Subject: Small six-axis robot arm with a suction tool

We are a light-alloy foundry and machine shop, and we want a robot arm of our own. Our buyers assemble small consumer goods. The arm will pick parts from trays, show them to a camera, weigh them and set them down. We plan on 3,000 a year.

It must reach 0.9 m to the wrist centre and carry 5 kg at the flange, tool included, with the load's centre up to 100 mm ahead of the flange and 50 mm off its axis. It should repeat within ±0.1 mm. The three joints nearest the base need at least 200°/s, the wrist joints 350°/s. The base must turn through 300° and the wrist tilt 110° each way. If the control overruns a joint at full speed, end stops must hold it before castings or cables suffer.

Two people fit it, so 60 kg at most. It stands on a pedestal or hangs upside down. Both mounts have four M12 threads on a 180 mm square and two 6 mm pins, at (-100, 79) and (100, -79) mm from the middle. The tool flange is ISO 9409-1-31.5-4-M5. Use is indoors, IP40. A separate cabinet supplies 200 V servo amplifiers of up to 750 W each. On the forearm, buyers want ten wires, Ethernet and four air lines, shared with the tool.

The suction tool lifts parts of up to 300 g by a flat spot 25 mm across, from pockets 40 mm deep and 30 mm wide. It must notice a 50 g error in weight. It will be altered for each buyer's parts, so put no tooling money into it.

Works cost should stay under €7,000 without the cabinet. Our pressure-die machine takes parts up to 300 × 200 mm, and we won't buy press tools for sheet parts.

## Design

**What each joint has to hold**

1. The worst case is the arm stretched out level. I estimate the lower arm at 14 kg acting 0.20 m from the shoulder, the elbow at 9 kg and 0.55 m, the fork at 3.6 kg and 0.82 m, the tilt unit at 1.6 kg and 0.93 m, and the load at 5 kg and 1.08 m. That is 17.6 kg·m, or 173 N·m. The other joints follow in the same way.

| Axis | To hold, N·m | Rated / peak, N·m | Drive |
|---|---|---|---|
| 1 | 0 | 99 / 281 | 750 W, gears 2:1, reducer 50:1 |
| 2 | 173 | 178 / 459 | 750 W, 120:1 |
| 3 | 61 | 87 / 204 | 400 W, 100:1 |
| 4 | 10 | 16.5 / 44 | 100 W, belt 1.5:1, 50:1 |
| 5 | 10 | 11 / 23 | 100 W, belt 1.5:1, 50:1 |
| 6 | 2.5 | 5.4 / 16 | 50 W, 50:1 |

The amplifiers stop at 750 W, so the shoulder gets its torque from the ratio. At 120:1 and 240°/s the motor turns at 4,800 rpm. Axis 5 asks the most, about 5,060 rpm.

**Reach and repeatability**

2. The lower arm is 448 mm long. The wrist centre lies 451 mm ahead of the elbow and 42 mm above it. Reach is 448 + √(451² + 42²) = 901 mm.

3. Every reducer is a strain wave unit with its own crossed roller bearing. A planetary gearbox with 3 arcminutes of play would leave 0.8 mm at 901 mm, four times the whole 0.2 mm band. The spur pair of axis 1 has about 0.1 mm of play at 40 mm radius, but it sits before the 50:1 reducer, so only 0.05 mm reaches the wrist.

**Where the motors sit**

4. Motors 2 and 3 lie on their own axes, inside the lower arm and the elbow. Moving the 1.7 kg elbow motor down to the shoulder would save 7.5 N·m of the 173, but needs a belt up the arm, where the harness and the board that reads the encoders go.

5. Axis 1 must pass the harness through its middle. A motor on that axis would force the cables round the outside through 340°. So the motor hangs 60 mm to the rear and drives a hollow reducer, and the harness rises in a 27 mm bore. For hanging upside down, a radial seal on the cable sleeve closes the grease pot at the top.

6. In the wrist, a 76 mm motor and an 18 mm reducer in line would take 94 of the 113 mm over the covers. The tilt housing needs 54 mm. Motor 5 therefore lies 93 mm back in the fork, on a belt. Motor 4 stands 47 mm above its hollow shaft, also on a belt, so hoses can run through the shaft.

**Links that can be put together**

7. The elbow is 128 mm wide in a 132 mm gap, but its reducer stands 34 mm out of its side into the drive cheek. It can't drop between two fixed cheeks. So one cheek takes the drive torque, and the other is a cable housing screwed on afterwards. Two dowels centre each such housing, because it carries a radial seal.

8. Each shoulder and elbow output is held by eight M8 screws at 17 kN. At the shoulder, friction holds 8 × 17 kN × 0.15 × 27.5 mm = 561 N·m, above the 459 N·m peak.

**Castings at this price**

9. A billet for the lower arm would measure 604 × 156 × 172 mm and weigh 44 kg. The cost limit rules that out. The nine main castings are A356 from gravity dies, with sand cores where they are closed. Main walls run from 11 mm in the base to 4 mm in the extender.

10. The side, elbow and wrist covers, the wrist's cable housing, the tilt lid and the side cap are pressure die cast in A380. The longest, the elbow cover, is 285 mm and fits the machine. The arm's cable housing, 317 mm long, doesn't.

**End stops**

11. On axes 2 and 3 a steel dog on the reducer meets polyurethane pads on a pinned block. At the shoulder the peak torque gives 459 N·m / 63 mm = 7.3 kN. Axis 4 turns ±270°, so a loose ring adds travel before its stop. Axis 5 has a pin in a groove that ends at 115° + 2° = 117°. The tool would meet the forearm plug at about −123° and the fork at about 128°, so a groove to 132° would act up to 9° too late. Axis 1 has a buffered pin that is meant to bend in a crash and be replaced.

**Lines through the joints**

12. The harness twists in axis 1 and swings in loops at axes 2 and 3. Bought flexible-circuit cassettes carry the wires over axes 4 and 5. Four air hoses and Ethernet coil in the elbow and pass axis 4 through a 17 mm bore. They end on top of the forearm.

**A tool that weighs**

13. The cup hangs on a 6 mm stem from a 5 kg load cell, and a guide bush takes the side loads. A collar on the stem meets the bush after 0.4 mm, before the cell is overloaded. A spring plunger gives 10 mm of stroke. At 60 kPa the cup holds 283 mm² × 0.06 MPa = 17 N. A 300 g part accelerated upward at 1 g needs 6 N.

**Making**

- Gravity castings: seats, faces and holes milled; outside painted.
- Sheet parts: laser and press brake, so no press tools. The dished bottom cover is spun over a mandrel.
- Stop dogs and blocks: investment cast 42CrMo4, with only seats and holes machined.
- Shaft, flange, adapters and sealing rings: turned.
- Pinion and wheel: hobbed, case-hardened, bores ground.
- Gaskets and guard plate: cut on steel-rule dies.
- Encoder board: FR4, etched and fitted with its components.
- Tube and end plate of the tool: printed in PETG, so a change costs no mould.
- Bought: motors with brake and absolute encoder, reducers, belts, seals, cassettes, sockets, load cell, weighing transmitter and suction parts. The motors are short builds made to order, which costs some freedom of supply.

**Assembly and service**

1. Fit sleeve, motor 1, gears and reducer to the base.
2. Lower the swing over the sleeve and bolt it from above.
3. Join motors 2 and 3 to their reducers on the bench.
4. Bolt the lower arm to the swing, then the elbow to the lower arm, adding each cable housing after its joint.
5. Fit the axis 4 shaft, cassette and extender, then fork, tilt unit and flange.
6. Connect the harnesses, then close plates and covers.
7. Fit the rail with the transmitter, then the tool and its outside lines.

Side covers open the cable loops, the board and its battery. Slotted motor plates tension both belts.

**Check against the brief**

- Reach: met, 901 mm.
- Payload of 5 kg: to be tested. By estimate the shoulder has only 3% in hand at its rated torque, and the transmitter and outside lines take part of that. The moment must be summed again with them and with weighed links; above 178 N·m, the arm must get lighter or the shoulder's reducer larger.
- Repeatability: to be tested.
- Speeds: the drives are rated for at least 240°/s and 400°/s; with the full load at full stretch, to be tested.
- Travel: met, 340° at the base and 115° of tilt each way, with the tool on as well.
- End stops at full speed: missed. The pads of axes 2, 3 and 4 stop the loaded arm from about a third of full speed; above that the controller must brake first. Axis 6 has no stop. Before release, axes 2, 3 and 4 need crushable stops for full speed, with 3² = 9 times the energy, and axis 6 needs a stop that acts before the tool's hose kinks; both cost some travel. The crushing force and stroke, and the angle at which the hose kinks, have still to be worked out. Neither change is in the model yet: it still has the pads on axes 2, 3 and 4 and no stop on axis 6. The strength of axis 5's unbuffered pin at full speed has still to be worked out, and so has the energy that axis 1's pin takes up in bending before it breaks or lets the swing pass.
- Mass: met, 54.5 kg with tool and transmitter.
- Pedestal and flange interfaces: met in pattern and fits; the flange's 40 mm pilot stands out only 3 mm, so a tool that centres on it needs a shallow recess.
- Hanging upside down: the grease pot is sealed for it; the run of the outside hoses is to be tested.
- Amplifiers: met, no motor is above 750 W.
- IP40: to be tested.
- Forearm lines: met, but the tool occupies the wire socket and one air port.
- Pockets and flat spot: met. The cup is 21 mm across, and the side port stays 57 mm above its lip with the plunger pressed in.
- No tooling money in the tool: met, its own parts are printed or turned.
- Lifting 300 g and noticing 50 g: to be tested, as the vacuum hose pulls on the weighed stem.
- Cost: not costed; works costs and suppliers' prices have to be added up against the €7,000 first. Cast links, laser-cut sheet and the printed tool serve it.

Known weak spots: with the wrist fully folded and axis 6 near either end, the tool's hose bends to about 7 to 12 mm radius, where it should have 30. The tool can touch the base and lower arm. The transmitter can meet the lower arm with axis 3 beyond about 50° and axis 4 near 180°. Programs must avoid these poses, but the faults stay open. Before release the tool's hose needs a longer loop or axis 6 less travel, the rail bracket must hold the transmitter clear of the lower arm, and the controller must bar the tool from base and lower arm.

design.py (build123d, millimetres) builds the pieces and their assembly, and ends with product, the parts list, where each made piece names the folder of its shop programs. Its other words: bodies: what moves as one, the first standing still; joins: how the copies of a body hold; joints: a tree, each at 0 in the pose drawn; couples: gears, screws, belts and cables; followers: pushed along until they touch; springs: their two ends; order: each copy with the way it comes from, and how far; show: about six seconds of the product at work; stands: false if it is held, hung or bolted down; mounted: what a wall, door or bench holds; pushed: stays until it is moved on; yearly: how many are made in a year; spec: the ratings, loads, sizes and flows of such a product; drives: what moves each axis; tools: tool points with their payload; harnesses: wires and cables with their ends, holds and runs, cut to length; tolerances: datums, sizes and fits that matter, by piece. Part 1 of 6:

FILE: design.py
"""Six-axis industrial arm, 5 kg at 0.9 m, with a suction tool that weighs what it picks.

The base is drawn in the product's frame. Every other link is drawn in its own side view, about its axis:
X forward, Y up, Z toward the cable side (the drive side is -Z).
A casting is its envelope less its core; a table of cuts then gives its machined faces, bores and holes.
"""
import math
from functools import cache
from typing import NamedTuple

from build123d import *


# ---------------------------------------------------------------- axes
SHOULDER_HEIGHT, ARM_LENGTH, ELBOW_OFFSET, FOREARM_LENGTH, FLANGE_REACH = 399, 448, 42, 451, 82
POSE = {1: 0, 2: 0, 3: 40, 4: -3, 5: 50, 6: 0}  # degrees from the arm upright and the forearm level
LIMITS = {1: (-170, 170), 2: (-100, 130), 3: (-200, 70), 4: (-270, 270), 5: (-115, 115), 6: (-400, 400)}
SPEEDS = {1: 288, 2: 240, 3: 300, 4: 400, 5: 405, 6: 600}

# ---------------------------------------------------------------- shop practice
DRAFT = math.tan(math.radians(1.2))
SHUT_OFF = math.tan(math.radians(2.3))  # on top of the draft, where a die's halves shut on each other
STOCK, DIE_STOCK = 1.5, 0.5
PRINT = 16  # length of a core print
LEAD_IN = 0.5
FIT = 0.04  # a spigot is this much under its H7 bore
GASKET, GASKET_GAP = 1, 0.8  # free and squeezed
MARK, MARK_FLAT = 3, (0.8, 10)  # width of a zero mark; depth and width of the flats on top of the cheeks
COVER_WALL, COVER_SEAT = 3.4, 3.2  # wall, and metal under a screw head
PITCH = {3: 0.5, 4: 0.7, 5: 0.8, 6: 1, 8: 1.25, 12: 1.75}
CLEARANCE = {3: 3.4, 4: 4.5, 5: 5.5, 6: 6.6, 8: 9}
HEAD = {3: 5.5, 4: 7, 5: 8.5, 6: 10, 8: 13}
COUNTERBORE = {3: 6, 4: 8, 5: 9.5, 6: 11, 8: 14}
KEY_SIZE = {3: 2.5, 4: 3, 5: 4, 6: 5, 8: 6}


# ---------------------------------------------------------------- bought drives
class Motor(NamedTuple):
    """AC servo motor with brake and absolute encoder. Mounting face at z = 0, shaft toward -z, sockets toward +y.
    Pilot, bolt circle and shaft are those of the usual 40, 60 and 80 servo flanges; case and shaft are the short builds ordered for robots."""
    watts: int
    frame: float
    corner: float
    length: float
    cap: float
    pilot: float
    circle: float
    thread: int
    shaft: float
    shaft_length: float
    key: float
    amps: float
    bearing: tuple  # bore, outside, width
    grams: tuple  # case, rotor, stator, brake, encoder, one bearing


class Reducer(NamedTuple):
    """Strain wave unit with crossed roller bearing. Output face at z = 0, input toward +z."""
    size: int
    ratio: int
    nose: tuple  # diameter, z of its face
    flange: tuple  # diameter, z from, z to
    tail: tuple  # diameter, z of its face
    bolts: tuple  # circle, count, thread
    output: float
    output_bolts: tuple
    cup: float
    hollow: float
    grams: tuple  # output bearing, circular spline, output ring, flexspline, wave generator
    hub: tuple = ()  # input hub for a wheel or pulley: diameter, z of its face, pilot, circle, count, thread
    bearings: tuple = ()  # the two that carry that hub, each as bore, outside, width, z, grams


MOTOR_750 = Motor(750, 80, 104, 118, 58, 70, 90, 5, 19, 25, 6, 4.2, (20, 42, 12), (1020, 500, 850, 500, 90, 70))
MOTOR_400 = Motor(400, 60, 80, 110, 50, 50, 70, 5, 14, 22, 5, 2.6, (15, 32, 9), (700, 260, 380, 240, 60, 30))
MOTOR_100 = Motor(100, 40, 53, 76, 36, 30, 46, 3, 8, 19, 0, 1.0, (8, 16, 5), (400, 70, 85, 60, 25, 4))
MOTOR_50 = Motor(50, 40, 52, 72, 36, 30, 46, 3, 8, 9, 2, 0.6, (8, 16, 5), (270, 62, 80, 55, 25, 4))
MOTORS = {1: MOTOR_750, 2: MOTOR_750, 3: MOTOR_400, 4: MOTOR_100, 5: MOTOR_100, 6: MOTOR_50}
MOTOR_PILOT, SOCKET_HEIGHT, MOTOR_WALL, ENCODER_SOCKET = 2.5, 4, 4, (9, 4.4, 3)
MOTOR_STACK = (0.14, 0.48, 0.66, 0.78, 0.94)  # shares of the length: stator from, brake from and to, encoder from and to
REDUCERS = {
    1: Reducer(32, 50, (112, 3.5), (142, 24, 36), (110, 48), (130, 8, 6), 90, (62, 8, 8), 82, 36, (470, 1600, 720, 95, 600),
               (60, 54, 40, 50, 6, 4), ((40, 52, 7, 12, 33), (60, 75, 7, 41, 60))),
    2: Reducer(32, 120, (113, 3.5), (138, 38, 50), (113, 62), (125, 12, 6), 78, (55, 8, 8), 82, 12, (750, 1350, 650, 130, 500)),
    3: Reducer(25, 100, (84, 3.5), (107, 32, 42), (86, 52), (96, 10, 5), 58, (42, 8, 8), 63, 12, (330, 650, 280, 80, 220)),
    4: Reducer(17, 50, (64, 0.2), (80, 22, 30), (60, 40), (72, 6, 4), 50, (33, 6, 4), 45, 21, (145, 340, 165, 33, 190),
               (40, 48, 24, 32, 4, 3), ((25, 32, 4, 11.8, 7), (40, 50, 6, 34, 23))),
    5: Reducer(17, 50, (60, 2), (76, 9, 15), (58, 18), (68, 8, 3), 50, (40, 8, 3), 45, 0, (33, 180, 108, 26, 81),
               (40, 19, 24, 32, 4, 3), ((10, 19, 5, 9.5, 5), (10, 19, 5, 16.5, 5))),
    6: Reducer(14, 50, (52, -9), (66, -4, 12), (38, 17), (59, 4, 3), 41, (13, 4, 3), 33, 6.5, (195, 105, 59, 16, 30)),
}
OUTPUT_1, OUTPUT_2, OUTPUT_3, OUTPUT_4, OUTPUT_5, OUTPUT_6 = 215, -102, -98, 238, -26, 70  # output faces, along each axis
ADAPTER_THICK = {2: 12, 3: 12, 6: 4}
ADAPTER_BOLTS = {2: (101, 5), 3: (76, 4)}  # circle, thread
ADAPTER_ANGLES = (-18, 18, 162, 198)
O_RINGS = {1: (70, 1.5), 2: (109.6, 2), 3: (82.6, 2)}  # bore, as stretched into the groove, and cord; squeezed by 15 to 20%
GUIDE_PIN, LOCATING_PIN = (6, 16), (4, 8)  # each stands half in either piece
DOWEL_POSITION, DOWEL_SLIP = 0.035, 0.02  # the zone in which a dowel's hole lies, and the stock reamer's oversize for a slip fit
DOWEL_AT = {1: (39, 0), 2: (33, 0), 3: (23, 0), 4: (16.5, 0), 5: (20, 0), 6: (0, 15.75)}  # on each reducer's output
WASHERS = {"Washer 5": (5.3, 10, 1), "Washer 6": (6.4, 12, 1.6), "Hardened washer": (8.4, 15, 1.6), "Sealing washer": (5.2, 9, 1),
           "Toothed washer": (4.3, 8, 0.5)}
GEAR_MODULE, PINION_TEETH, WHEEL_TEETH, GEAR_WIDTH, GEAR_BACKLASH = 1, 40, 80, 12, 0.05
GEAR_CENTRES = GEAR_MODULE * (PINION_TEETH + WHEEL_TEETH) / 2
PINION_HUB, PINION_HUB_LENGTH = 32, 11
BELT_PITCH, BELT_WIDTH, BELT_BACK, BELT_CORD = 3, 6, 1.2, 0.38  # HTD 3M; the cord lies this far outside the tips
BELT_TEETH = {4: 72, 5: 102}
SMALL_TEETH, LARGE_TEETH = 32, 48
PULLEY_WIDTH, PULLEY_RIM, PULLEY_HUB, PULLEY_HUB_LENGTH = 9, 1, 20, 6.5
GROOVE_RADIUS, GROOVE_DEPTH, GROOVE_MOUTH = 0.9, 1.2, 2.5
SET_SCREW = 6  # long, M4
MOTOR_PLATE, MOTOR_PLATE_THICK, MOTOR_PLATE_SLOTS = (42, 78), 3, 33
RING_OUTSIDE, RING_BORE, RING_LENGTH, RING_CIRCLE, RING_SUNK = 130, 116, 17, 123, 6  # sealing rings of axes 1 to 3
RING_ANGLES = (-15, 15, 100, 180, 260)  # from the cable bracket
RING_WAY = (133, 18)  # bore and depth in which the ring of axis 3, its bracket and its screws pass the cover's bosses
MAIN_SEAL, ROLL_SEAL, TILT_SEAL, FLANGE_SEAL = (130, 145, 7), (60, 72, 7), (55, 65, 5), (40, 47, 4)  # radial seals: shaft, bore, width
LIP_GRIP, SEAL_GRIP = 1, 0.4  # a free lip is this much under its shaft; a plug is this much over its hole, a hollow cap twice
# The stops of axes 2, 3 and 4 bear the drives' peak torque (7.3, 4.3 and 1 kN) on pins, with 32, 27 and 41 MPa on their pads.
# Their stroke ends before the castings meet, which is enough for a third of full speed; from more, the controller brakes first.
PAD_GAP, OVERTRAVEL = 0.5, 2  # degrees beyond the controller's limits: to the pads of axes 2 and 3, to the stops of axes 4 and 5
DOG_FOOT, DOG_LUG, DOG_MARGIN = 8, 9, 7  # thickness under its screws; half the lug's arc, and the arc beyond a screw
BLOCK_BOLTS, BLOCK_PINS = {2: 24, 3: 7}, {2: 38, 3: 19}  # degrees
STOP_PADS = {2: (11, 21, 8), 3: (10, 16, 8), 4: (8, 12, 5)}  # radial, axial, thick; on axes 2 and 3 the block is as high as its pads
WEB_STEP = 2  # depth of the pilot that centres a link on its reducer's output
BRACKET_THICK, BRACKET_TONGUE, BRACKET_RADIUS = 2, 10, 54.5
TIE_NOTCH, TIE_HEAD, TIE_PLATE_HOLES = (4, 2), 5, ((0, 8), (0, -8))  # each tie lies in a pair of notches, behind the tongue's head
BRACKET_TIES, SHOULDER_TIES, PLATE_TIES = (18, 26), (9,), (10, 17, 24)  # along the tongue
CABLE_ANGLE = {2: 105, 3: 25}  # where the harness passes the motor, on the driven link

# ---------------------------------------------------------------- base
FOOT, FOOT_THICK, FOOT_CORNER, FOOT_HOLES, FOOT_HOLE = 210, 16, 10, 180, 13.5
FOOT_PINS = ((-100, 79), (100, -79))
BASE_TOP, BASE_RIM, BASE_WALL = 225, 122, 11
BASE_PROFILE = ((104.5, -6), (120.6, 208), (BASE_RIM, 217), (BASE_RIM, 232))  # radius, z
FOOT_HAUNCH = ((114, 10), (114, 17), (107, 28))
BOX_HALF, BOX_BACK, BOX_LOW, BOX_HIGH = 65, 163, 13, 211
BOTTOM_RECESS, BOTTOM_DEPTH, BOTTOM_OPENING, BOTTOM_CIRCLE = 188, 12, 184, 172
BOTTOM_DISH, BOTTOM_SHEET, BOTTOM_BEND = (62, 72, 9), 1.5, 5  # radius of its floor, of its shoulder, depth
GEAR_FLOOR, POT_BOTTOM, MOTOR_1_FACE, PINION_ROOM, PINION_ROOF, BASE_BRACKET_AT = 147, 139, 135, 47, 162.5, (44, -6)
MOTOR_1_PAD, MOTOR_1_GROOVE, CHUCKING_SPIGOT, DRIVER_WAY = 82, (74, 1.2), 176, 11
GREASE_PORT, BASE_EARTH_AT = (95, 155), (66, 14)  # y, z behind the pinion; x, y under the pot
HARNESS_WAY = ((40, 100, 11), (56, 70, 11))  # breaks the inner corner of the rear box, where the harness passes the motor
SLEEVE_1, SLEEVE_1_BORE, SLEEVE_1_THREAD, SLEEVE_1_TOP = 34, 27, 33, 224
SLEEVE_SEAL, SLEEVE_SEAL_SUNK = (SLEEVE_1, 44, 7), 7.5  # DIN 3760 form, in the swing's hub: it closes the gear pot in any mounting
SLEEVE_1_NOSE, SLEEVE_1_TAPER = 31, 4  # leads the seal's lip on
# In a crash at full speed the stop pin of axis 1 bends above its collar, and is changed.
STOP_1_AT, STOP_1, STOP_1_TOP, STOP_1_COLLAR, BUFFER = 137, 12, 240, (26, 7), 24
STOP_1_THREAD, STOP_1_PITCH, STOP_1_DEPTH = 20, 1.5, 20
SIDE_CAP, SIDE_CAP_AT, SIDE_CAP_SEAT = 54, (131, 172), 69
REAR_PLATE_THICK, EARTH_LUG, EARTH_SPOT = 5, 0.8, (12, 0.2)
# On the rear plate, seen from behind, about its middle:
POWER_AT, POWER_HOLE, POWER_BOLTS = (0, 58), (65, 35), (83, 32)  # heavy-duty bulkhead housing, size 10B
SIGNAL_AT, USER_AT, NETWORK_AT, BUTTON_AT, EARTH_AT = (-32, 8), (32, 8), (36, -32), (-36, -32), (0, -45)
AIR_AT = ((-27, -72), (-9, -72), (9, -72), (27, -72))
ROUND_SOCKET, ROUND_FLANGE, ROUND_BOLTS = 17, 26, 20  # M16 square flange
SIGNAL_CONTACT, SIGNAL_CIRCLE, SIGNAL_ANGLES = 1.5, 7, (0, 45, 90, 135, 180)  # M16 insert with five contacts, IEC 61076-2-106

# ---------------------------------------------------------------- swing
# An outline is a ring of circles (x, y, radius), joined by their tangents; a negative radius is a hollow.
SWING_BOTTOM = BASE_TOP + 1 - SHOULDER_HEIGHT
SWING_FLARE, SWING_WALL = 0.09, 10
SWING_SIDE = ((0, 0, 80), (-120, -80, -45), (-160, -138, 12), (-160, -200, 12), (160, -200, 12), (160, -172, 12), (150, -82, -75))
SWING_LEVELS = ((-135, 10), (-96, 1.2), (0, -1.2), (135, 2))  # z, inset
SWING_DECK = ((-145, -130), (0, -126), (56, -128), (145, -164))  # x, y of the floor between the cheeks
SWING_GAP, SWING_HALF, SWING_BLEND = 61, 135, 20
SWING_DRIVE_SEAM, SWING_CABLE_SEAM, SWING_SILL, SWING_LEDGE = -112, 100, -133, -161
SWING_COVER = ((0, 0, 74.5), (-39, -112, 20), (39, -112, 20))
SWING_COVER_SCREWS = ((0, 80), (-70, 35), (70, 35), (-75, -42), (75, -42), (-58, -122), (58, -122))
SWING_CABLE_COVER = ((0, 0, 78), (-54, -148, 12), (54, -148, 12))
SWING_CABLE_SCREWS = ((-60, 50), (60, 50), (-80, -50), (80, -50), (-75, -125), (75, -125), (-32, -165), (32, -165))
SWING_WINDOW, SWING_BRACKET_AT = (-11, -155, 11, -133), (0, -136.5)
SWING_PINS, SWING_EARTH_AT = ((-72, -143), (72, -143)), (-43, -131.5)
SWING_HUB, SWING_FLOOR = 104, -172
TOP_COVER, TOP_OPENING, TOP_SEAT, TOP_THICK = (104, 96), (80, 78), -130, 2
LUG_REACH, LUG_HALF, LUG_TOP = 138, 10, -155
PAD_LEVEL, PAD_HOLES = -151, 32  # calibration pads

# ---------------------------------------------------------------- lower arm
ARM_SIDE = ((0, 0, 78), (172, 215, -150), (82, 252, -56), (28, 350, 50), (0, ARM_LENGTH, 78), (-1074, 200, -1000))
ARM_FRONT = ((-100, -48, 10), (184, -88, -30), (290, -120, 20), (560, -120, 20), (560, 120, 20), (290, 120, 20), (184, 88, -30),
             (-100, 48, 10))  # y, z, radius
ARM_BRIDGE = ((0, 276, 26), (-34, 252, 46), (-34, 150, 46), (16, 150, 26))  # the saddle between the cheeks
ARM_FOOT, ARM_GAP, ARM_SEAM, ARM_HALF, ARM_WALL, ARM_EDGE, ARM_SPLIT = 58, 66, 106, 126, 9, 7, 209
ARM_COVER = ((4, 273, 22), (82, 252, -58.5), (28, 350, 47.5), (0, ARM_LENGTH, 75.5), (-50, 273, 22))
ARM_COVER_SCREWS = ((0, 530), (-80, 440), (80, 440), (-80, 372), (80, 372), (-80, 305), (52, 304), (-62, 250), (16, 250))
ARM_COVER_BEVEL, ARM_COVER_BEND = 18, 325
ARM_WINDOW, ARM_BRACKET_AT = (-34, 258, -12, 282), (-23, 278.5)
ARM_PINS, BOARD_TIE_AT, ELBOW_MARK = ((-63, 277), (16, 279)), (-20, 309), 30  # the mark in degrees
BOARD, BOARD_CORNER, BOARD_THICK, BOARD_HOLES, BOARD_AT, BOARD_SEAT = (84, 64), 2, 1.6, (76, 56), (-17, 349), -82
BATTERY, BATTERY_AT, BATTERY_HOLES = (17, 52, 17), (42, 359), 62
FILM, GUARD, GUARD_AT, GUARD_HOLES = (70, 36, 0.5), (70, 52, 1.5), (0, -112), ((-29, -21), (29, -21))

# ---------------------------------------------------------------- elbow housing and extender
ELBOW_TOP, ELBOW_BOTTOM, ELBOW_HALF, ELBOW_BARREL, ELBOW_WALL = 120, -17, 64, 76, 6
ELBOW_SIDE = ((0, 0, 74), (96, ELBOW_BOTTOM - 30, -30), (260, ELBOW_BOTTOM + 40, 40), (260, ELBOW_TOP - 40, 40), (-20, ELBOW_TOP - 70, 70))
ELBOW_BAND = ((55, 2), (61, 11), (ELBOW_HALF, 24))  # z, inset: the round edge between top and side
CREASE, ELBOW_FRONT, EXTENDER_FRONT = 193, 229, 292
EXTENDER_HALF, EXTENDER_HIGH = 56, 57
BULKHEAD = (196, 208)
ELBOW_SEAM_AT, ELBOW_SEAM_SLOPE = (189, 112), 12
ELBOW_COVER_SCREWS = ((-8, -50), (-8, 50), (-190, -57), (-190, 57))
BELT_RELIEF, BELT_LEDGE = (-12, -12, 3, 12), 3  # the gasket's ledge is thinner over the belt of axis 4, which rises as it is tensioned
EXTENDER_BOLTS = (84, 90)  # across, high
EXTENDER_PINS, ELBOW_TIE_AT = ((-50, 54), (50, 54)), (-273, 14)  # the tie plate lies on the cover's seam
ELBOW_PAD_AT, ELBOW_PAD_TOP, PAD_PLATE = 212, 121, (16, 48, 3)
SHAFT, SHAFT_BORE, SHAFT_FLOOR, SHAFT_END, SHAFT_COLLAR = 60, 42, 6, 295, (79, 4.2, 9)
SHAFT_SPIGOT, SHAFT_PORT, SHAFT_PORT_AT, FORK_BOLTS = 25, 16, 273, (20, 47)
SLEEVE_4, SLEEVE_4_BORE, SLEEVE_4_LENGTH = 20, 17, 68
STOP_RING, STOP_RING_THICK, STOP_PIN_RADIUS = 82, 4, 35.5
STOP_SLOT, STOP_TAB, STOP_TAB_REACH = 113, 8, 48  # half the arcs of slot and tab
ROLL_STOP, ROLL_STOP_THICK, ROLL_STOP_ARC = (50.5, -15, 61.5, 15), 15, 14  # its head, upward from axis 4; half the arc over its pads
ROLL_STOP_BOLTS, ROLL_STOP_PIN = ((56, 9.5), (56, -9.5)), ((55, 0),)
CASSETTE_4, CASSETTE_4_FROM, CASSETTE_4_WIDTH = 92, 248, 16
CASSETTE_4_LEGS, CASSETTE_4_TAIL = ((-27, 52), (27, 52)), (-48, 0)  # toward the drive side and up, from axis 4
CASSETTE_4_EARS, CASSETTE_4_CARRIER = ((-48, 32.5), (-48, -32.5)), (-54.5, -51.5)

# ---------------------------------------------------------------- wrist
FORK_ROOT, FORK_WALL = -158, 5
FORK_SIDE = ((0, 0, 48), (-12, 147.8, -100), (-180, 47, 10), (-180, -47, 10), (-12, -147.8, -100))
FORK_BAND = ((0, 0, 41), (-18, 100, -60), (-180, 39, 10), (-180, -39, 10), (-18, -100, -60))
FORK_KEYHOLE = ((0, 0, 31), (-26, 45, -20), (-180, 23, 10), (-180, -23, 10), (-26, -45, -20))
FORK_THROAT = ((-72, 6, 15), (-127, 67, 15), (-200, 67, 15), (-200, -67, 15), (-127, -67, 15), (-72, -6, 15))
FORK_DRIVE_SEAM, FORK_WEB, FORK_CHEEK, FORK_JOINT, FORK_CABLE_SEAM, FORK_COVER_HIGH = -46, -35, -28, 31, 42, 11.5
FORK_COVER_SCREWS = ((-151, 49.8), (-151, -49.8), (-74, 45.2), (-74, -45.2), (28, 31.4), (28, -31.4))
PLUG, PLUG_HEAD, TILT_PLUG_AT = 6, 11, (120, -17)  # degrees, z
WRIST_PINS, FORK_TIE_AT = ((-154, 22), (-116, -45.5)), (-126, 0, -7)
# The cable housing's window follows the inside of the fork's throat wall, on which the housing seals
WRIST_WINDOW = ((-78, 13, 8), (-83, 18, 8), (-134, 18, 8), (-134, -29, 8), (-93, -29, 8), (-78, -13, 8))
FORK_COVER_PLUGS = ((-88, 40), (-88, -40))
USER_PAD, USER_PAD_TOP, USER_PAD_AT, USER_PLATE_THICK = (46, 75), 60, (-132, -7.5), 3
USER_WINDOW, USER_BOLTS = (25, 64), (36, 65)
TOP_SOCKET_AT, TOP_NETWORK_AT = (0, -19.5), (0, 24.5)  # on the user plate: forward, toward the drive side
TOP_AIR_AT = ((5.5, 10), (-5.5, 10), (5.5, -1), (-5.5, -1))
TILT_RADIUS, TILT_HALF, TILT_ROOM, TILT_MOUTH, TILT_FLOOR = 46, 27, 41, 74, -21
NECK, NECK_BORE, NECK_END, NECK_ROOM = 65, 54, 52, 33.7
NECK_SWEEP = 134  # degrees each way for which the cheeks are hollowed
CHEEK_GAP = 1.1  # the neck is milled this far clear of the cheeks' cast rims
LID, LID_TILT, LID_SEAT, LID_TOP, LID_BOLTS, LID_WINDOW = (42, 40), 15, 40, 48, (32, 30), (32, 20)
PIVOT_FLANGE, PIVOT_CIRCLE, PIVOT_END = 3, 82, 39
CASSETTE_5, CASSETTE_5_HUB, CASSETTE_5_BOLTS, STRAP_REACH = 46, 40, 64, 39
TILT_STOP_RADIUS = 42.5
FLANGE, FLANGE_RECESS, FLANGE_CIRCLE, FLANGE_PIN, FLANGE_SPIGOT = 40, 20, 31.5, 5, 24  # ISO 9409-1-31.5-4-M5

# ---------------------------------------------------------------- tool, from the flange's face
TUBE, TUBE_WALL, TUBE_LENGTH, TUBE_CAP = 82, 4, 142, 8
LATTICE_COUNT, LATTICE_PITCH, LATTICE_SPAN, LATTICE_EYE = 12, 40, (28, 132), (16, 26, 2)  # the eyes' tips are blunt
TUBE_HOLE, TUBE_HOLE_AT = 4, 18
# The hose enters at the back by a funnel that limits its bend, far enough out to pass over the user plug when the wrist is folded
ENTRY_LEVEL, ENTRY_ANGLE, ENTRY_SLOPE, EXIT_LEVEL = 110, 190, 0.3, 75
FUNNEL, FUNNEL_LENGTH, FUNNEL_SUNK, FUNNEL_WALL = (14, 22), 20, 15, 3
GROMMET, GROMMET_BORE, GROMMET_LIP = 10, 7.2, (13, 1.5)
END_PLATE, END_PLATE_THICK, END_SPIGOT = 96, 5, 10
LOAD_CELL, LOAD_CELL_SEAT, LOAD_CELL_THREAD = (12, 38, 50), 22, 10  # thickness, width, height
STEM, STEM_TOP, STEM_THREAD, STEM_END, STEM_SUNK = 6, 64, 16, 215, 8  # M6 at both ends, each locked by a nut
NUT, NUT_HIGH = 10, 5.2
BUSH, BUSH_FLANGE, BUSH_SPIGOT = 12, 1.5, 10
COLLAR, COLLAR_LENGTH, COLLAR_GAP = 9.5, 27, 0.4  # the stem's collar meets the bush at 1.3 times the load cell's rated deflection
HOLDER, HOLDER_LENGTH, HOLDER_PORT = 13, 61, 15  # the length is over the plunger
PLUNGER, PLUNGER_HEAD, PLUNGER_STROKE = 8, 8, 10
SPRING, SPRING_WIRE, SPRING_TURNS, SPRING_SEATS, SPRING_FREE = 7.5, 0.6, 6, (20, 38), 27  # it presses with 4 to 8.5 N
CUP, CUP_LENGTH = 21, 27
VALVE_ENDS, EJECTOR_ENDS = ((120, -380, 673), (140, -380, 629)), ((-90, -396, 351), (-93, -386, 303))  # where they hang, in the product's frame
CABLE_END = (-43, 40, 51), (-43, 2, 51)  # where the conduit and the jacket of the tool's cable end, from the rail's seat
PLUG_HIGH, BOOT_LENGTH = 48, 88
HOSE = 6
# The rail rides on a bracket that turns with the fork, clear of extender and elbow, so that no line outside crosses axis 4
CARRIER_THICK, CARRIER_NECK, CARRIER_BEND, CARRIER_HEAD = 3, 18, -2, (24, 40)  # the first bend begins behind the foot's screws
CARRIER_FOOT, RAIL_AT = (-4.5, -20.5, 4.7, 20.5), (-66, 6, 34)
RAIL, RAIL_CROWN, RAIL_HIGH, RAIL_SHEET = 35, 27, 7.5, 1  # EN 60715 TH 35-7.5
RAIL_ENDS, RAIL_SLOT, RAIL_PITCH = (-38, 44), (5.2, 18), 25
RAIL_FOOT, RAIL_HOOK = 3.5, 2  # what sits on the rail begins this high, and reaches this far under its flanges
POLES, POLE_PITCH = 10, 5.2
MODULE_TIERS, MODULE_SCREWS = ((60, 46), (30, 52)), (22, 7)  # length and height of each tier, and its screws from the middle
MODULE_ENTRIES, MODULE_LEDGE, MARKER_GROOVE = ((13, 20), (46.5, 50.5)), (1.5, 12), (40, 44)
END_CLAMP, END_CLAMP_TIERS, END_CLAMP_SCREWS = 9.5, ((56, 16), (32, 40)), 10


# ================================================================ shapes that many pieces share
def polar(radius, degrees):
    return radius * math.cos(math.radians(degrees)), radius * math.sin(math.radians(degrees))


def circle_of(diameter, count, start=0.0):
    return [polar(diameter / 2, start + 360 * k / count) for k in range(count)]


def corners_of(size, at=(0, 0)):
    return [(at[0] + i * size[0] / 2, at[1] + j * size[1] / 2) for i, j in ((1, 1), (-1, 1), (-1, -1), (1, -1))]


def rect(x0, y0, x1, y1, r):
    """The outline of a rectangle with round corners."""
    return (x1 - r, y1 - r, r), (x0 + r, y1 - r, r), (x0 + r, y0 + r, r), (x1 - r, y0 + r, r)


def centred(size, at=(0, 0)):
    return at[0] - size[0] / 2, at[1] - size[1] / 2, at[0] + size[0] / 2, at[1] + size[1] / 2


def facing(way, *origin):
    """A plane whose normal is the named way. Its own x is X, or Y where the normal lies along X."""
    sign = 1 if way[0] == "+" else -1
    return Plane(origin, (0, 1, 0) if way[1] == "X" else (1, 0, 0), tuple(sign * (way[1] == axis) for axis in "XYZ"))


def outline(circles, inset=0.0):
    """The wire that runs counter-clockwise round a ring of circles."""
    ring = [(Vector(x, y), r - inset) for x, y, r in circles]
    normals = [math.atan2((b - a).Y, (b - a).X) - math.acos((ra - rb) / (b - a).length)
               for (a, ra), (b, rb) in zip(ring, ring[1:] + ring[:1])]
    edges = []
    for k, (centre, r) in enumerate(ring):
        enter, leave = normals[k - 1], normals[k]
        sweep = (leave - enter) % math.tau if r > 0 else -((enter - leave) % math.tau)
        ways = [Vector(math.cos(a), math.sin(a)) for a in (enter, enter + sweep / 2, leave)]
        following, following_r = ring[(k + 1) % len(ring)]
        edges.append(Edge.make_three_point_arc(*(centre + way * r for way in ways)))
        edges.append(Edge.make_line(centre + ways[2] * r, following + ways[2] * following_r))
    return Wire(edges)


def stack(circles, levels, plane=Plane.XY, smooth=False):
    """A loft of one outline through levels (z, inset)."""
    return Solid.make_loft([plane.offset(z) * outline(circles, inset) for z, inset in levels], ruled=not smooth)


def prism(circles, z0, z1, inset=0.0, plane=Plane.XY):
    return Solid.extrude(Face(plane.offset(z0) * outline(circles, inset)), plane.z_dir * (z1 - z0))


def drawn(z0, z1, inset=0.0, draft=DRAFT):
    """Levels that narrow by the draft from z0 to z1."""
    return (z0, inset), (z1, inset + draft * abs(z1 - z0))


def parted(reach, inset=0.0, draft=DRAFT):
    """Levels that narrow to both sides of a parting plane, or widen if the draft is negative."""
    return (-reach, inset + draft * reach), (0, inset), (reach, inset + draft * reach)


def waste(box, plane, half_width):
    """What the die takes from an envelope beside machined faces: the box, less stock and draft."""
    return stack(rect(*box, 6), parted(200, 0.8 + DRAFT * half_width, -DRAFT), plane)


def block(x0, x1, y0, y1, z0, z1, plane=Plane.XY):
    return plane * Solid.make_box(x1 - x0, y1 - y0, z1 - z0, Plane((x0, y0, z0)))


def rod(diameter, z0, z1, at=(0, 0), plane=Plane.XY):
    return plane * Solid.make_cylinder(diameter / 2, abs(z1 - z0), Plane((*at, min(z0, z1))))


def boss(diameter, tip, root, at=(0, 0), plane=Plane.XY, draft=DRAFT):
    """A round boss of that diameter at its tip, which grows by the draft toward its root."""
    high = abs(root - tip)
    return plane * Solid.make_cone(diameter / 2 + draft * high, diameter / 2, high, Plane((*at, root), (1, 0, 0), (0, 0, tip - root)))


def turned(*points):
    """A body of revolution about z, from its section as (diameter, z)."""
    return Solid.revolve(Face(Wire.make_polygon([(d / 2, 0, z) for d, z in points])), 360, Axis.Z)


def solid_of(profile):
    """A full body of revolution about z, from its side as (radius, z)."""
    return turned((0, profile[0][1]), *((2 * r, z) for r, z in profile), (0, profile[-1][1]))


def remove(*shapes):
    for shape in shapes:
        add(shape, mode=Mode.SUBTRACT)


def keep(shape):
    add(shape, mode=Mode.INTERSECT)


def on_rim(circles, near, inset=5.6):
    """The places on a rim that lie nearest to the given ones."""
    line = outline(circles, inset)
    return [tuple(round(v, 1) for v in tuple(line.distance_to_with_closest_points(Vertex(*p, 0))[1])[:2]) for p in near]


def scallop(spot, toward, diameter, seat, top, plane=Plane.XY):
    """The cast notch for a screw's head, open toward the edge of its cover."""
    out = Vector(*spot) + (Vector(*toward) - Vector(*spot)).normalized() * 14
    return stack(((*spot, diameter / 2), (out.X, out.Y, diameter / 2 + 1.5)), drawn(seat, top, 0, -2.5 * DRAFT), plane)


# ================================================================ machined features and screws
class Cut(NamedTuple):
    """One machined feature. The tool comes down the plane's normal; depth is measured below the plane, and over above it."""
    kind: str  # face, pocket, bore, seat (a bore that fits), undercut (a bore under a rim), ring, drill, sink, countersink, ream, tap, arc or mark
    note: str
    plane: Plane
    size: object
    depth: float = 0.0
    spots: tuple = ((0, 0),)
    over: float = 0.0
    cored: float = 0.0  # what is open before a bore is cut; the island that a ring leaves
    pitch: float = 0.0


def tap_drill(cut):
    """Diameter and depth of the hole under a thread."""
    pitch = cut.pitch or PITCH[cut.size]
    return round(cut.size - pitch + 0.01, 1), cut.depth + 2 * pitch


def drill_point(diameter):
    return diameter / 2 / math.tan(math.radians(59))


def cutter(cut):
    """The room that one feature takes out, about its own origin."""
    d, depth, top = cut.size, cut.depth, cut.over
    if cut.kind == "face":
        return block(d[0], d[2], d[1], d[3], 0, top)
    if cut.kind == "pocket":
        return prism(rect(*d), -depth, top)
    if cut.kind == "arc":
        radius, width, start, end = d
        with BuildSketch(Plane.XY.offset(-depth)) as slot:
            SlotArc(Edge.make_circle(radius, Plane.XY, start, end), width)
        return Solid.extrude(slot.sketch.face(), (0, 0, depth + top))
    if cut.kind == "mark":
        return prism(((0, 0, MARK / 2), (d, 0, MARK / 2)), -depth, top)
    if cut.kind == "ring":
        return turned((cut.cored, top), (d, top), (d, -depth), (cut.cored, -depth))
    if cut.kind in ("bore", "undercut", "sink"):
        return rod(d, -depth, top)
    if cut.kind == "seat":
        return turned((0, 0), (d + 2 * LEAD_IN, 0), (d, -LEAD_IN), (d, -depth), (0, -depth))
    if cut.kind == "countersink":
        return turned((0, 0), (d, 0), (0, -d / 2))
    if cut.kind == "drill":
        return turned((0, top), (d, top), (d, -depth), (0, -depth - drill_point(d)))
    core, deep = tap_drill(cut) if cut.kind == "tap" else (d - 0.2, depth + 1)
    return turned((0, top), (d, top), (d, -depth), (core, -depth), (core, -deep), (0, -deep - drill_point(core)))


def machine(cuts):
    """Takes the features out of the piece that is being built, one after the other."""
    for cut in cuts:
        tool = cutter(cut)
        add([cut.plane.location * Pos(*spot) * tool for spot in cut.spots], mode=Mode.SUBTRACT)


class Screws(NamedTuple):
    """A set of like screws. Their heads bear on the plane, in the named link's frame; grip is what they clamp, with their washers."""
    link: str
    plane: Plane
    spots: list
    thread: float
    length: float
    grip: float
    standard: str = "ISO4762"
    washer: str = ""

    def seat(self):
        return self.plane.offset(-WASHERS[self.washer][2]) if self.washer else self.plane

    def on_washers(self, washer):
        thick = WASHERS[washer][2]
        return self._replace(plane=self.plane.offset(thick), grip=self.grip + thick, washer=washer)

    def through(self, depth=None, over=1.0):
        return Cut("drill", f"clearance for M{self.thread}", self.plane, CLEARANCE[self.thread], (depth or self.grip) + 1, self.spots, over)

    def sunk(self, over, diameter=None):
        return Cut("sink", f"seats for M{self.thread} heads", self.seat(), diameter or COUNTERBORE[self.thread], 0, self.spots, over)

    def tapped(self, depth=None, over=0.0):
        depth = depth or math.ceil(self.length - self.grip + 2 * PITCH[self.thread])
        return Cut("tap", f"M{self.thread} threads", self.plane.offset(-self.grip), self.thread, depth, self.spots, over)


def flipped(spots):
    """Places of the side view as they lie on a plane that faces -Z."""
    return [(x, -y) for x, y in spots]


def pulley_diameter(teeth):
    return round(teeth * BELT_PITCH / math.pi - 2 * BELT_CORD, 2)


def belt_centres(axis):
    straight = BELT_PITCH * (BELT_TEETH[axis] - (SMALL_TEETH + LARGE_TEETH) / 2)
    step = (LARGE_TEETH - SMALL_TEETH) * BELT_PITCH / math.pi
    return round((straight + math.sqrt(straight ** 2 - 2 * step ** 2)) / 4, 1)


def motor_spots(motor):
    return circle_of(motor.circle, 4 if motor.frame > 40 else 2, 45)


def ring_spots(start=0.0):
    return [polar(RING_CIRCLE / 2, start + a) for a in RING_ANGLES]


def reverse(plane):
    return Plane(plane.origin, plane.x_dir, -plane.z_dir)


def spun(plane, degrees, at=(0, 0)):
    return Plane(plane.location * Pos(*at) * Rot(0, 0, degrees))


def zero_mark(face, radius, degrees, centre=(0, 0), length=3, depth=MARK):
    """A notch that runs outward from a radius. Two of them meet across a joint when its axis is at zero."""
    return Cut("mark", "zero mark", spun(face, degrees, centre), length, depth, [(radius, 0)], 0.5)


def mark_flat(face, top):
    """A flat on top of a cheek, at its inner face."""
    low = math.copysign(abs(top) - MARK_FLAT[0], top)
    y0, y1 = sorted((low, low + math.copysign(24, top)))
    return Cut("pocket", "flat for a level", face, (-24, y0, 24, y1, 11), MARK_FLAT[1], over=0.5)


# ================================================================ where things sit, in their links' frames
CASE_LINK = {1: "base", 2: "lower arm", 3: "elbow", 4: "elbow", 5: "fork", 6: "tilt"}  # carries motor and circular spline
OUTPUT_LINK = {1: "swing", 2: "swing", 3: "lower arm", 4: "fork", 5: "tilt", 6: "flange"}
CASE = {1: facing("-Z", 0, 0, OUTPUT_1), 2: spun(Plane.XY.offset(OUTPUT_2), CABLE_ANGLE[2] - 180),
        3: spun(Plane.XY.offset(OUTPUT_3), CABLE_ANGLE[3]),
        4: facing("-X", OUTPUT_4, ELBOW_OFFSET, 0), 5: facing("-Z", 0, 0, OUTPUT_5), 6: spun(facing("-X", OUTPUT_6, 0, 0), -90)}
OUTPUT = {1: facing("-Y", 0, OUTPUT_1 - SHOULDER_HEIGHT, 0), 2: Plane.XY.offset(OUTPUT_2), 3: facing("+Z", 0, ARM_LENGTH, OUTPUT_3),
          4: facing("-X", OUTPUT_4 - FOREARM_LENGTH, 0, 0), 5: CASE[5], 6: CASE[6]}
PULLEY_STAND = PULLEY_HUB_LENGTH + MOTOR_PLATE_THICK + 0.5  # from a motor's face to its pulley's teeth
MOTOR_SEAT = {1: spun(facing("-Z", 0, GEAR_CENTRES, MOTOR_1_FACE), -90),
              4: spun(CASE[4].offset(REDUCERS[4].hub[1] + PULLEY_WIDTH + PULLEY_STAND), 180, (belt_centres(4), 0)),
              5: spun(facing("+Z", -belt_centres(5), 0, FORK_WEB), 180),
              **{axis: CASE[axis].offset(REDUCERS[axis].tail[1] + thick) for axis, thick in ADAPTER_THICK.items()}}
RING_SEAT = {1: spun(facing("-Y", 0, BASE_TOP + RING_SUNK - SHOULDER_HEIGHT, 0), 45),
             2: spun(Plane.XY.offset(SWING_GAP - RING_SUNK), CABLE_ANGLE[2]),
             3: spun(Plane.XY.offset(ARM_GAP - RING_SUNK), CABLE_ANGLE[3])}
BRACKET_HOLES = [(x - BRACKET_RADIUS, y) for x, y in ring_spots()[:2]]
REAR_FACE = spun(facing("+Y", 0, BOX_BACK, (BOX_LOW + BOX_HIGH) / 2), 180)
REAR_PLATE = (2 * BOX_HALF - 2, BOX_HIGH - BOX_LOW - 3)
REAR_PANEL = REAR_FACE.offset(GASKET_GAP + REAR_PLATE_THICK)
SIDE_CAP_FACE = facing("+X", SIDE_CAP_SEAT, *SIDE_CAP_AT)
TOP_FACE = facing("+Y", 0, TOP_SEAT, 0)
ELBOW_SEAM = Plane((*ELBOW_SEAM_AT, 0), (*polar(1, ELBOW_SEAM_SLOPE), 0), (*polar(1, 90 + ELBOW_SEAM_SLOPE), 0))
ELBOW_PAD = facing("+Y", ELBOW_PAD_AT, ELBOW_PAD_TOP, 0)
USER_FACE = facing("+Y", USER_PAD_AT[0], USER_PAD_TOP, USER_PAD_AT[1])
USER_PANEL = USER_FACE.offset(GASKET_GAP + USER_PLATE_THICK)
CARRIER_SPOTS = [(-USER_BOLTS[0] / 2, y) for y in (0, -USER_BOLTS[1] / 2)]
USER_SPOTS = [(i * USER_BOLTS[0] / 2, j * USER_BOLTS[1] / 2) for i in (1, -1) for j in (1, 0, -1)]
CARRIER_SEAT = spun(USER_PANEL, 0, (-USER_BOLTS[0] / 2, -USER_BOLTS[1] / 4))
RAIL_SEAT = spun(CARRIER_SEAT.offset(RAIL_AT[2]), 0, RAIL_AT[:2])
LID_FACE = Plane((*polar(LID_SEAT, 90 - LID_TILT), 0), (*polar(1, -LID_TILT), 0), (*polar(1, 90 - LID_TILT), 0))
BOARD_FACE = facing("-Z", *BOARD_AT, BOARD_SEAT)
BATTERY_FACE = facing("-Z", *BATTERY_AT, BOARD_SEAT)
TOOL_FACE = facing("+X", FLANGE_REACH, 0, 0)
HOUSING_FLOOR = 5
GUARD_SEAT = facing("+Z", *GUARD_AT, SWING_GAP + HOUSING_FLOOR)
BASE_BRACKET = facing("+Z", *BASE_BRACKET_AT, POT_BOTTOM - BRACKET_THICK)
BRACKET_SEAT = {"swing": spun(Plane.XY.offset(SWING_GAP + HOUSING_FLOOR), 90, SWING_BRACKET_AT),
                "lower arm": spun(Plane.XY.offset(ARM_GAP + HOUSING_FLOOR), 90, ARM_BRACKET_AT)}


def along_forearm(x, y=ELBOW_OFFSET):
    """A plane across axis 4 that faces forward; its x is -Z, and its y is up."""
    return Plane((x, y, 0), (0, 0, -1), (1, 0, 0))


ROLL_STOP_SEAT = spun(along_forearm(ELBOW_FRONT), 90)
TIE_SEAT = {"lower arm": spun(facing("-Z", *BOARD_TIE_AT, BOARD_SEAT), 90), "elbow": spun(ELBOW_SEAM, 0, ELBOW_TIE_AT),
            "fork": spun(facing("+Z", *FORK_TIE_AT), 180)}
TILT_PLUG_SEAT = Plane((*polar(TILT_RADIUS - 1, TILT_PLUG_AT[0]), TILT_PLUG_AT[1]), (0, 0, 1), (*polar(1, TILT_PLUG_AT[0]), 0))
ARM_HEAD = ARM_SIDE[4][2] - DRAFT * ARM_GAP  # the cheeks' radius at their inner faces


def case_spots(axis):
    circle, count, _ = REDUCERS[axis].bolts
    return circle_of(circle, count, 180 / count)


def output_spots(axis):
    circle, count, _ = REDUCERS[axis].output_bolts
    return circle_of(circle, count, 180 / count)


def dowel_of(axis):
    return GUIDE_PIN if axis <= 3 else LOCATING_PIN


def pin_holes(pin, plane, spots, depth=None, slip=False):
    """Reamed holes for half a pin's length, or to a given depth. Of two pieces on a pair of dowels, one has slip fits."""
    return Cut("ream", "dowel holes", plane, pin[0] + DOWEL_SLIP if slip else pin[0], depth or pin[1] / 2 + 0.5, spots)


def case_screws(axis, length, spots=None, extra=0.0):
    _, front, back = REDUCERS[axis].flange
    return Screws(CASE_LINK[axis], reverse(CASE[axis].offset(front - extra)), flipped(spots or case_spots(axis)), REDUCERS[axis].bolts[2],
                  length, back - front + extra)


def output_screws(axis, length, grip):
    """On axes 1 to 3 they are class 12.9, tightened to 17 kN on hardened washers (150 MPa): friction alone holds 630, 560 and 430 N m."""
    screws = Screws(OUTPUT_LINK[axis], reverse(OUTPUT[axis].offset(-grip)), output_spots(axis), REDUCERS[axis].output_bolts[2], length, grip)
    return screws.on_washers("Hardened washer") if axis <= 3 else screws


def motor_screws(axis, length, grip):
    return Screws(CASE_LINK[axis], reverse(MOTOR_SEAT[axis].offset(-grip)), flipped(motor_spots(MOTORS[axis])), MOTORS[axis].thread, length,
                  grip)


def hub_screws(axis, length, grip):
    _, face, _, circle, count, thread = REDUCERS[axis].hub
    return Screws(CASE_LINK[axis], CASE[axis].offset(face + grip), circle_of(circle, count), thread, length, grip)


def shaft_screw(axis):
    thread = 5 if MOTORS[axis].shaft > 8 else 3
    return Screws(CASE_LINK[axis], reverse(MOTOR_SEAT[axis].offset(-MOTORS[axis].shaft_length - 2)), [(0, 0)], thread,
                  10 if thread == 5 else 8, 2)


def adapter_screws(axis):
    circle, thread = ADAPTER_BOLTS[axis]
    return Screws(CASE_LINK[axis], MOTOR_SEAT[axis], [polar(circle / 2, a) for a in ADAPTER_ANGLES], thread, 20, ADAPTER_THICK[axis])


def cover_screws(link, seam, spots, thread=4, length=12):
    grip = GASKET_GAP + COVER_SEAT
    plane = facing("+Z" if seam > 0 else "-Z", 0, 0, seam).offset(grip)
    return Screws(link, plane, spots if seam > 0 else flipped(spots), thread, length, grip)


def dog_angle(axis):
    """Half the arc of the dog that lies under the reducer's first and last screw."""
    return 180 / REDUCERS[axis].bolts[1] + DOG_MARGIN


def block_angle(axis):
    """Half the arc of the block in the cheek, over its pads: the dog's lug meets them just beyond the controller's limits."""
    return 180 - (LIMITS[axis][1] - LIMITS[axis][0]) / 2 - PAD_GAP - DOG_LUG


def block_seat(axis):
    return spun(OUTPUT[axis].offset(WEB_STEP), CABLE_ANGLE[axis] + 180 * (axis == 3) - sum(LIMITS[axis]) / 2)


def stop_radii(axis):
    return REDUCERS[axis].nose[0] / 2 + 1, REDUCERS[axis].flange[0] / 2


def dog_spots(axis):
    return [case_spots(axis)[0], case_spots(axis)[-1]]


def dog_pin(axis):
    return [(REDUCERS[axis].bolts[0] / 2, 0)]


def block_spots(axis, angles):
    return [polar(sum(stop_radii(axis)) / 2, side * angles[axis]) for side in (1, -1)]


def block_screws(axis, length, grip):
    spots = block_spots(axis, BLOCK_BOLTS)
    return Screws(OUTPUT_LINK[axis], reverse(block_seat(axis).offset(-grip)), spots, REDUCERS[axis].bolts[2], length, grip)


def earth_screw(link, face):
    """Clamps a ring lug and a toothed washer on a bare spot face."""
    return Screws(link, face.offset(EARTH_LUG - EARTH_SPOT[1]), [(0, 0)], 4, 6, EARTH_LUG, "ISO7380").on_washers("Toothed washer")


def earth_cuts(name):
    screws = SCREWS[name]
    return [Cut("sink", "bare seat for the earth lug", screws.plane.offset(-screws.grip), EARTH_SPOT[0], 0, screws.spots, EARTH_SPOT[1]),
            screws.tapped()]


PLUG_SEATS = ((along_forearm(-71, 0), corners_of(FORK_BOLTS)), (along_forearm(-85, 0), [(10, 39)]))  # four of them close the ways to the fork's screws
DRIVER_WAYS = [(x, GEAR_CENTRES + y) for x, y in motor_spots(MOTOR_750)[:2]]
PLATE_SLOTS = [(0, MOTOR_PLATE_SLOTS), (0, -MOTOR_PLATE_SLOTS)]
SCREWS = {
    "reducer 1": case_screws(1, 22), "output 1": output_screws(1, 25, SWING_FLOOR + SHOULDER_HEIGHT - OUTPUT_1),
    "motor 1": motor_screws(1, 16, 7).on_washers("Sealing washer"), "hub 1": hub_screws(1, 12, 7),
    "grease port": Screws("base", facing("+Y", 0, *GREASE_PORT), [(0, 0)], 5, 10, 0).on_washers("Sealing washer"),
    "reducer 2": case_screws(2, 25, case_spots(2)[1:-1]), "dog 2": case_screws(2, 35, dog_spots(2), DOG_FOOT),
    "block 2": block_screws(2, 22, OUTPUT_2 + WEB_STEP - SWING_DRIVE_SEAM),
    "output 2": output_screws(2, 25, OUTPUT_2 - SWING_DRIVE_SEAM), "motor 2": motor_screws(2, 16, 6.5), "adapter 2": adapter_screws(2),
    "shaft 2": shaft_screw(2),
    "reducer 3": case_screws(3, 20, case_spots(3)[1:-1]), "dog 3": case_screws(3, 30, dog_spots(3), DOG_FOOT),
    "block 3": block_screws(3, 20, OUTPUT_3 + WEB_STEP + ARM_SEAM),
    "output 3": output_screws(3, 20, OUTPUT_3 + ARM_SEAM), "motor 3": motor_screws(3, 16, 6.5), "adapter 3": adapter_screws(3),
    "shaft 3": shaft_screw(3),
    "reducer 4": case_screws(4, 20), "output 4": output_screws(4, 12, SHAFT_FLOOR), "motor 4": motor_screws(4, 8, MOTOR_PLATE_THICK),
    "hub 4": hub_screws(4, 10, 5.5),
    "reducer 5": Screws("fork", CASE[5].offset(REDUCERS[5].flange[2]), case_spots(5), 3, 12, 6),
    "output 5": output_screws(5, 8, 2.5), "motor 5": motor_screws(5, 8, MOTOR_PLATE_THICK), "hub 5": hub_screws(5, 10, 5.5),
    "reducer 6": case_screws(6, 30)._replace(grip=OUTPUT_6 - REDUCERS[6].flange[1] - NECK_END),
    "output 6": output_screws(6, 8, 3), "motor 6": motor_screws(6, 10, 5.5), "shaft 6": shaft_screw(6),
    "flange": output_screws(6, 8, 3)._replace(spots=circle_of(FLANGE_CIRCLE, 2)),
    "plate 4": Screws("elbow", MOTOR_SEAT[4], PLATE_SLOTS, 4, 12, MOTOR_PLATE_THICK),
    "plate 5": Screws("fork", reverse(MOTOR_SEAT[5].offset(-MOTOR_PLATE_THICK)), PLATE_SLOTS, 4, 10, MOTOR_PLATE_THICK),
    "ring 1": Screws("swing", RING_SEAT[1].offset(RING_LENGTH), ring_spots(), 3, 25, RING_LENGTH),
    **{f"ring {axis}": Screws(CASE_LINK[axis], RING_SEAT[axis].offset(RING_LENGTH), ring_spots()[2:], 3, 25, RING_LENGTH)
       for axis in (2, 3)},
    **{f"bracket {axis}": Screws(CASE_LINK[axis], RING_SEAT[axis].offset(RING_LENGTH + BRACKET_THICK), ring_spots()[:2], 3, 25,
                                 RING_LENGTH + BRACKET_THICK) for axis in (2, 3)},

    **{f"{link} bracket": Screws(link, seat.offset(BRACKET_THICK), BRACKET_HOLES, 3, 6, BRACKET_THICK)
       for link, seat in BRACKET_SEAT.items()},
    **{f"{link} tie plate": Screws(link, seat.offset(BRACKET_THICK), TIE_PLATE_HOLES, 3, 6, BRACKET_THICK) for link, seat in TIE_SEAT.items()},
    "base bracket": Screws("base", reverse(BASE_BRACKET), BRACKET_HOLES, 3, 6, BRACKET_THICK),
    "base earth": earth_screw("base", facing("-Z", *BASE_EARTH_AT, POT_BOTTOM)),
    "plate earth": earth_screw("base", reverse(spun(REAR_FACE.offset(GASKET_GAP), 0, EARTH_AT))),
    "swing earth": earth_screw("swing", facing("+Z", *SWING_EARTH_AT, SWING_GAP + HOUSING_FLOOR)),
    "bottom cover": Screws("base", facing("-Z", 0, 0, BOTTOM_DEPTH - BOTTOM_SHEET), circle_of(BOTTOM_CIRCLE, 4, 45), 4, 10, BOTTOM_SHEET),
    "rear plate": Screws("base", REAR_PANEL, [(x, y) for x in (-58, 58) for y in (-90, 0, 90)], 4, 12, GASKET_GAP + REAR_PLATE_THICK),
    "power socket": Screws("base", REAR_PANEL.offset(5), corners_of(POWER_BOLTS, POWER_AT), 4, 10, 5),
    "round sockets": Screws("base", REAR_PANEL.offset(3),
                            [p for at in (SIGNAL_AT, USER_AT) for p in corners_of((ROUND_BOLTS, ROUND_BOLTS), at)], 3, 8, 3),
    "side cap": Screws("base", SIDE_CAP_FACE.offset(6), [(0, 0)], 6, 16, 6, "ISO7380"),
    "top cover": Screws("swing", TOP_FACE.offset(GASKET_GAP + TOP_THICK), corners_of((TOP_COVER[0] - 12, 64)), 4, 10,
                        GASKET_GAP + TOP_THICK),
    "swing housing": Screws("swing", Plane.XY.offset(SWING_GAP + HOUSING_FLOOR), [(-46, -142), (46, -142)], 6, 16, HOUSING_FLOOR),
    "swing housing toes": Screws("swing", Plane.XY.offset(SWING_GAP + 7), [(-88, -153), (88, -153)], 5, 16, 7),
    "guard plate": Screws("swing", GUARD_SEAT.offset(GUARD[2]), GUARD_HOLES, 3, 6, GUARD[2], "ISO7380"),
    "swing cover": cover_screws("swing", SWING_DRIVE_SEAM, on_rim(SWING_COVER, SWING_COVER_SCREWS)),
    "swing cable cover": cover_screws("swing", SWING_CABLE_SEAM, on_rim(SWING_CABLE_COVER, SWING_CABLE_SCREWS)),
    "arm housing": Screws("lower arm", Plane.XY.offset(ARM_GAP + HOUSING_FLOOR), [(-55, 269), (9, 269), (-49, 283), (4, 283)], 5, 16,
                          HOUSING_FLOOR),
    "arm cover": cover_screws("lower arm", -ARM_SEAM, on_rim(ARM_COVER, ARM_COVER_SCREWS)),
    "arm cable cover": cover_screws("lower arm", ARM_SEAM, on_rim(ARM_COVER, ARM_COVER_SCREWS)),
    "board": Screws("lower arm", BOARD_FACE.offset(BOARD_THICK), corners_of(BOARD_HOLES), 3, 8, BOARD_THICK),
    "battery": Screws("lower arm", BATTERY_FACE.offset(2), circle_of(BATTERY_HOLES, 2, 90), 3, 8, 2),
    "elbow cover": Screws("elbow", ELBOW_SEAM.offset(GASKET_GAP + COVER_SEAT), ELBOW_COVER_SCREWS, 4, 12, GASKET_GAP + COVER_SEAT),
    "extender": Screws("elbow", along_forearm(ELBOW_FRONT + 25), corners_of(EXTENDER_BOLTS), 5, 35, 25),
    "cassette 4": Screws("elbow", along_forearm(CASSETTE_4_FROM + 2), CASSETTE_4_LEGS, 4, 50, CASSETTE_4_FROM + 2 - BULKHEAD[1]),
    "cassette tail": Screws("elbow", along_forearm(BULKHEAD[1] + 5), CASSETTE_4_EARS, 4, 12, 5),
    "roll stop": Screws("elbow", ROLL_STOP_SEAT.offset(ROLL_STOP_THICK), ROLL_STOP_BOLTS, 5, 25, ROLL_STOP_THICK),
    "pad plate": Screws("elbow", ELBOW_PAD.offset(PAD_PLATE[2]), circle_of(PAD_HOLES, 2, 90), 4, 10, PAD_PLATE[2]),
    "fork": Screws("fork", along_forearm(FORK_ROOT + 8, 0), corners_of(FORK_BOLTS), 5, 16, FORK_ROOT + 8 + FOREARM_LENGTH - SHAFT_END),
    "wrist housing": Screws("fork", Plane.XY.offset(FORK_JOINT + 3), [(-149, 36), (-149, -36), (-103, 44), (-103, -44), (-63, 0)], 3, 10,
                            3),
    "belt cover": cover_screws("fork", FORK_DRIVE_SEAM, FORK_COVER_SCREWS, 3, 10),
    "wrist cover": cover_screws("fork", FORK_CABLE_SEAM, FORK_COVER_SCREWS, 3, 10),
    "belt cover plugs": Screws("fork", facing("-Z", 0, 0, FORK_DRIVE_SEAM - FORK_COVER_HIGH), FORK_COVER_PLUGS, 4, 6, 0, "ISO7380"),
    "wrist cover plugs": Screws("fork", facing("+Z", 0, 0, FORK_CABLE_SEAM + FORK_COVER_HIGH), FORK_COVER_PLUGS, 4, 6, 0, "ISO7380"),
    "user plate": Screws("fork", USER_PANEL, [spot for spot in USER_SPOTS if spot not in CARRIER_SPOTS], 3, 10, GASKET_GAP + USER_PLATE_THICK),
    "rail bracket": Screws("fork", USER_PANEL.offset(CARRIER_THICK), CARRIER_SPOTS, 3, 12, GASKET_GAP + USER_PLATE_THICK + CARRIER_THICK),
    "rail": Screws("fork", RAIL_SEAT.offset(RAIL_SHEET), circle_of(RAIL_PITCH, 2, 90), 4, 6, RAIL_SHEET, "ISO7380"),
    "top socket": Screws("fork", USER_PANEL.offset(3), corners_of((ROUND_BOLTS, ROUND_BOLTS), TOP_SOCKET_AT), 3, 6, 3),
    "air plugs": Screws("fork", USER_PANEL.offset(5), TOP_AIR_AT[1:], 5, 5, 0, "ISO7380"),
    "pivot ring": Screws("tilt", Plane.XY.offset(TILT_HALF + PIVOT_FLANGE), [polar(PIVOT_CIRCLE / 2, a) for a in (52, 140, 220, 308)], 3,
                         10, PIVOT_FLANGE, "ISO10642"),
    "cassette 5": Screws("tilt", facing("-Z", 0, 0, TILT_HALF - 4), circle_of(CASSETTE_5_BOLTS, 2, 150), 3, 6, 2),
    "strap hub": Screws("fork", Plane.XY.offset(FORK_CABLE_SEAM + BRACKET_THICK), [(12, 7), (12, -7)], 3, 6, BRACKET_THICK),
    "strap": Screws("fork", Plane.XY.offset(FORK_CABLE_SEAM + BRACKET_THICK), [(STRAP_REACH, 0)], 3, 6, BRACKET_THICK),
    "tilt lid": Screws("tilt", LID_FACE.offset(2.5), corners_of(LID_BOLTS), 3, 8, 2.5),
    "load cell": Screws("flange", reverse(TOOL_FACE), [(0, 0)], 6, 30, LOAD_CELL_SEAT, "ISO7380").on_washers("Washer 6"),
    "tool": Screws("flange", TOOL_FACE.offset(TUBE_CAP), circle_of(FLANGE_CIRCLE, 4, 45), 5, 16, TUBE_CAP).on_washers("Washer 5"),
}
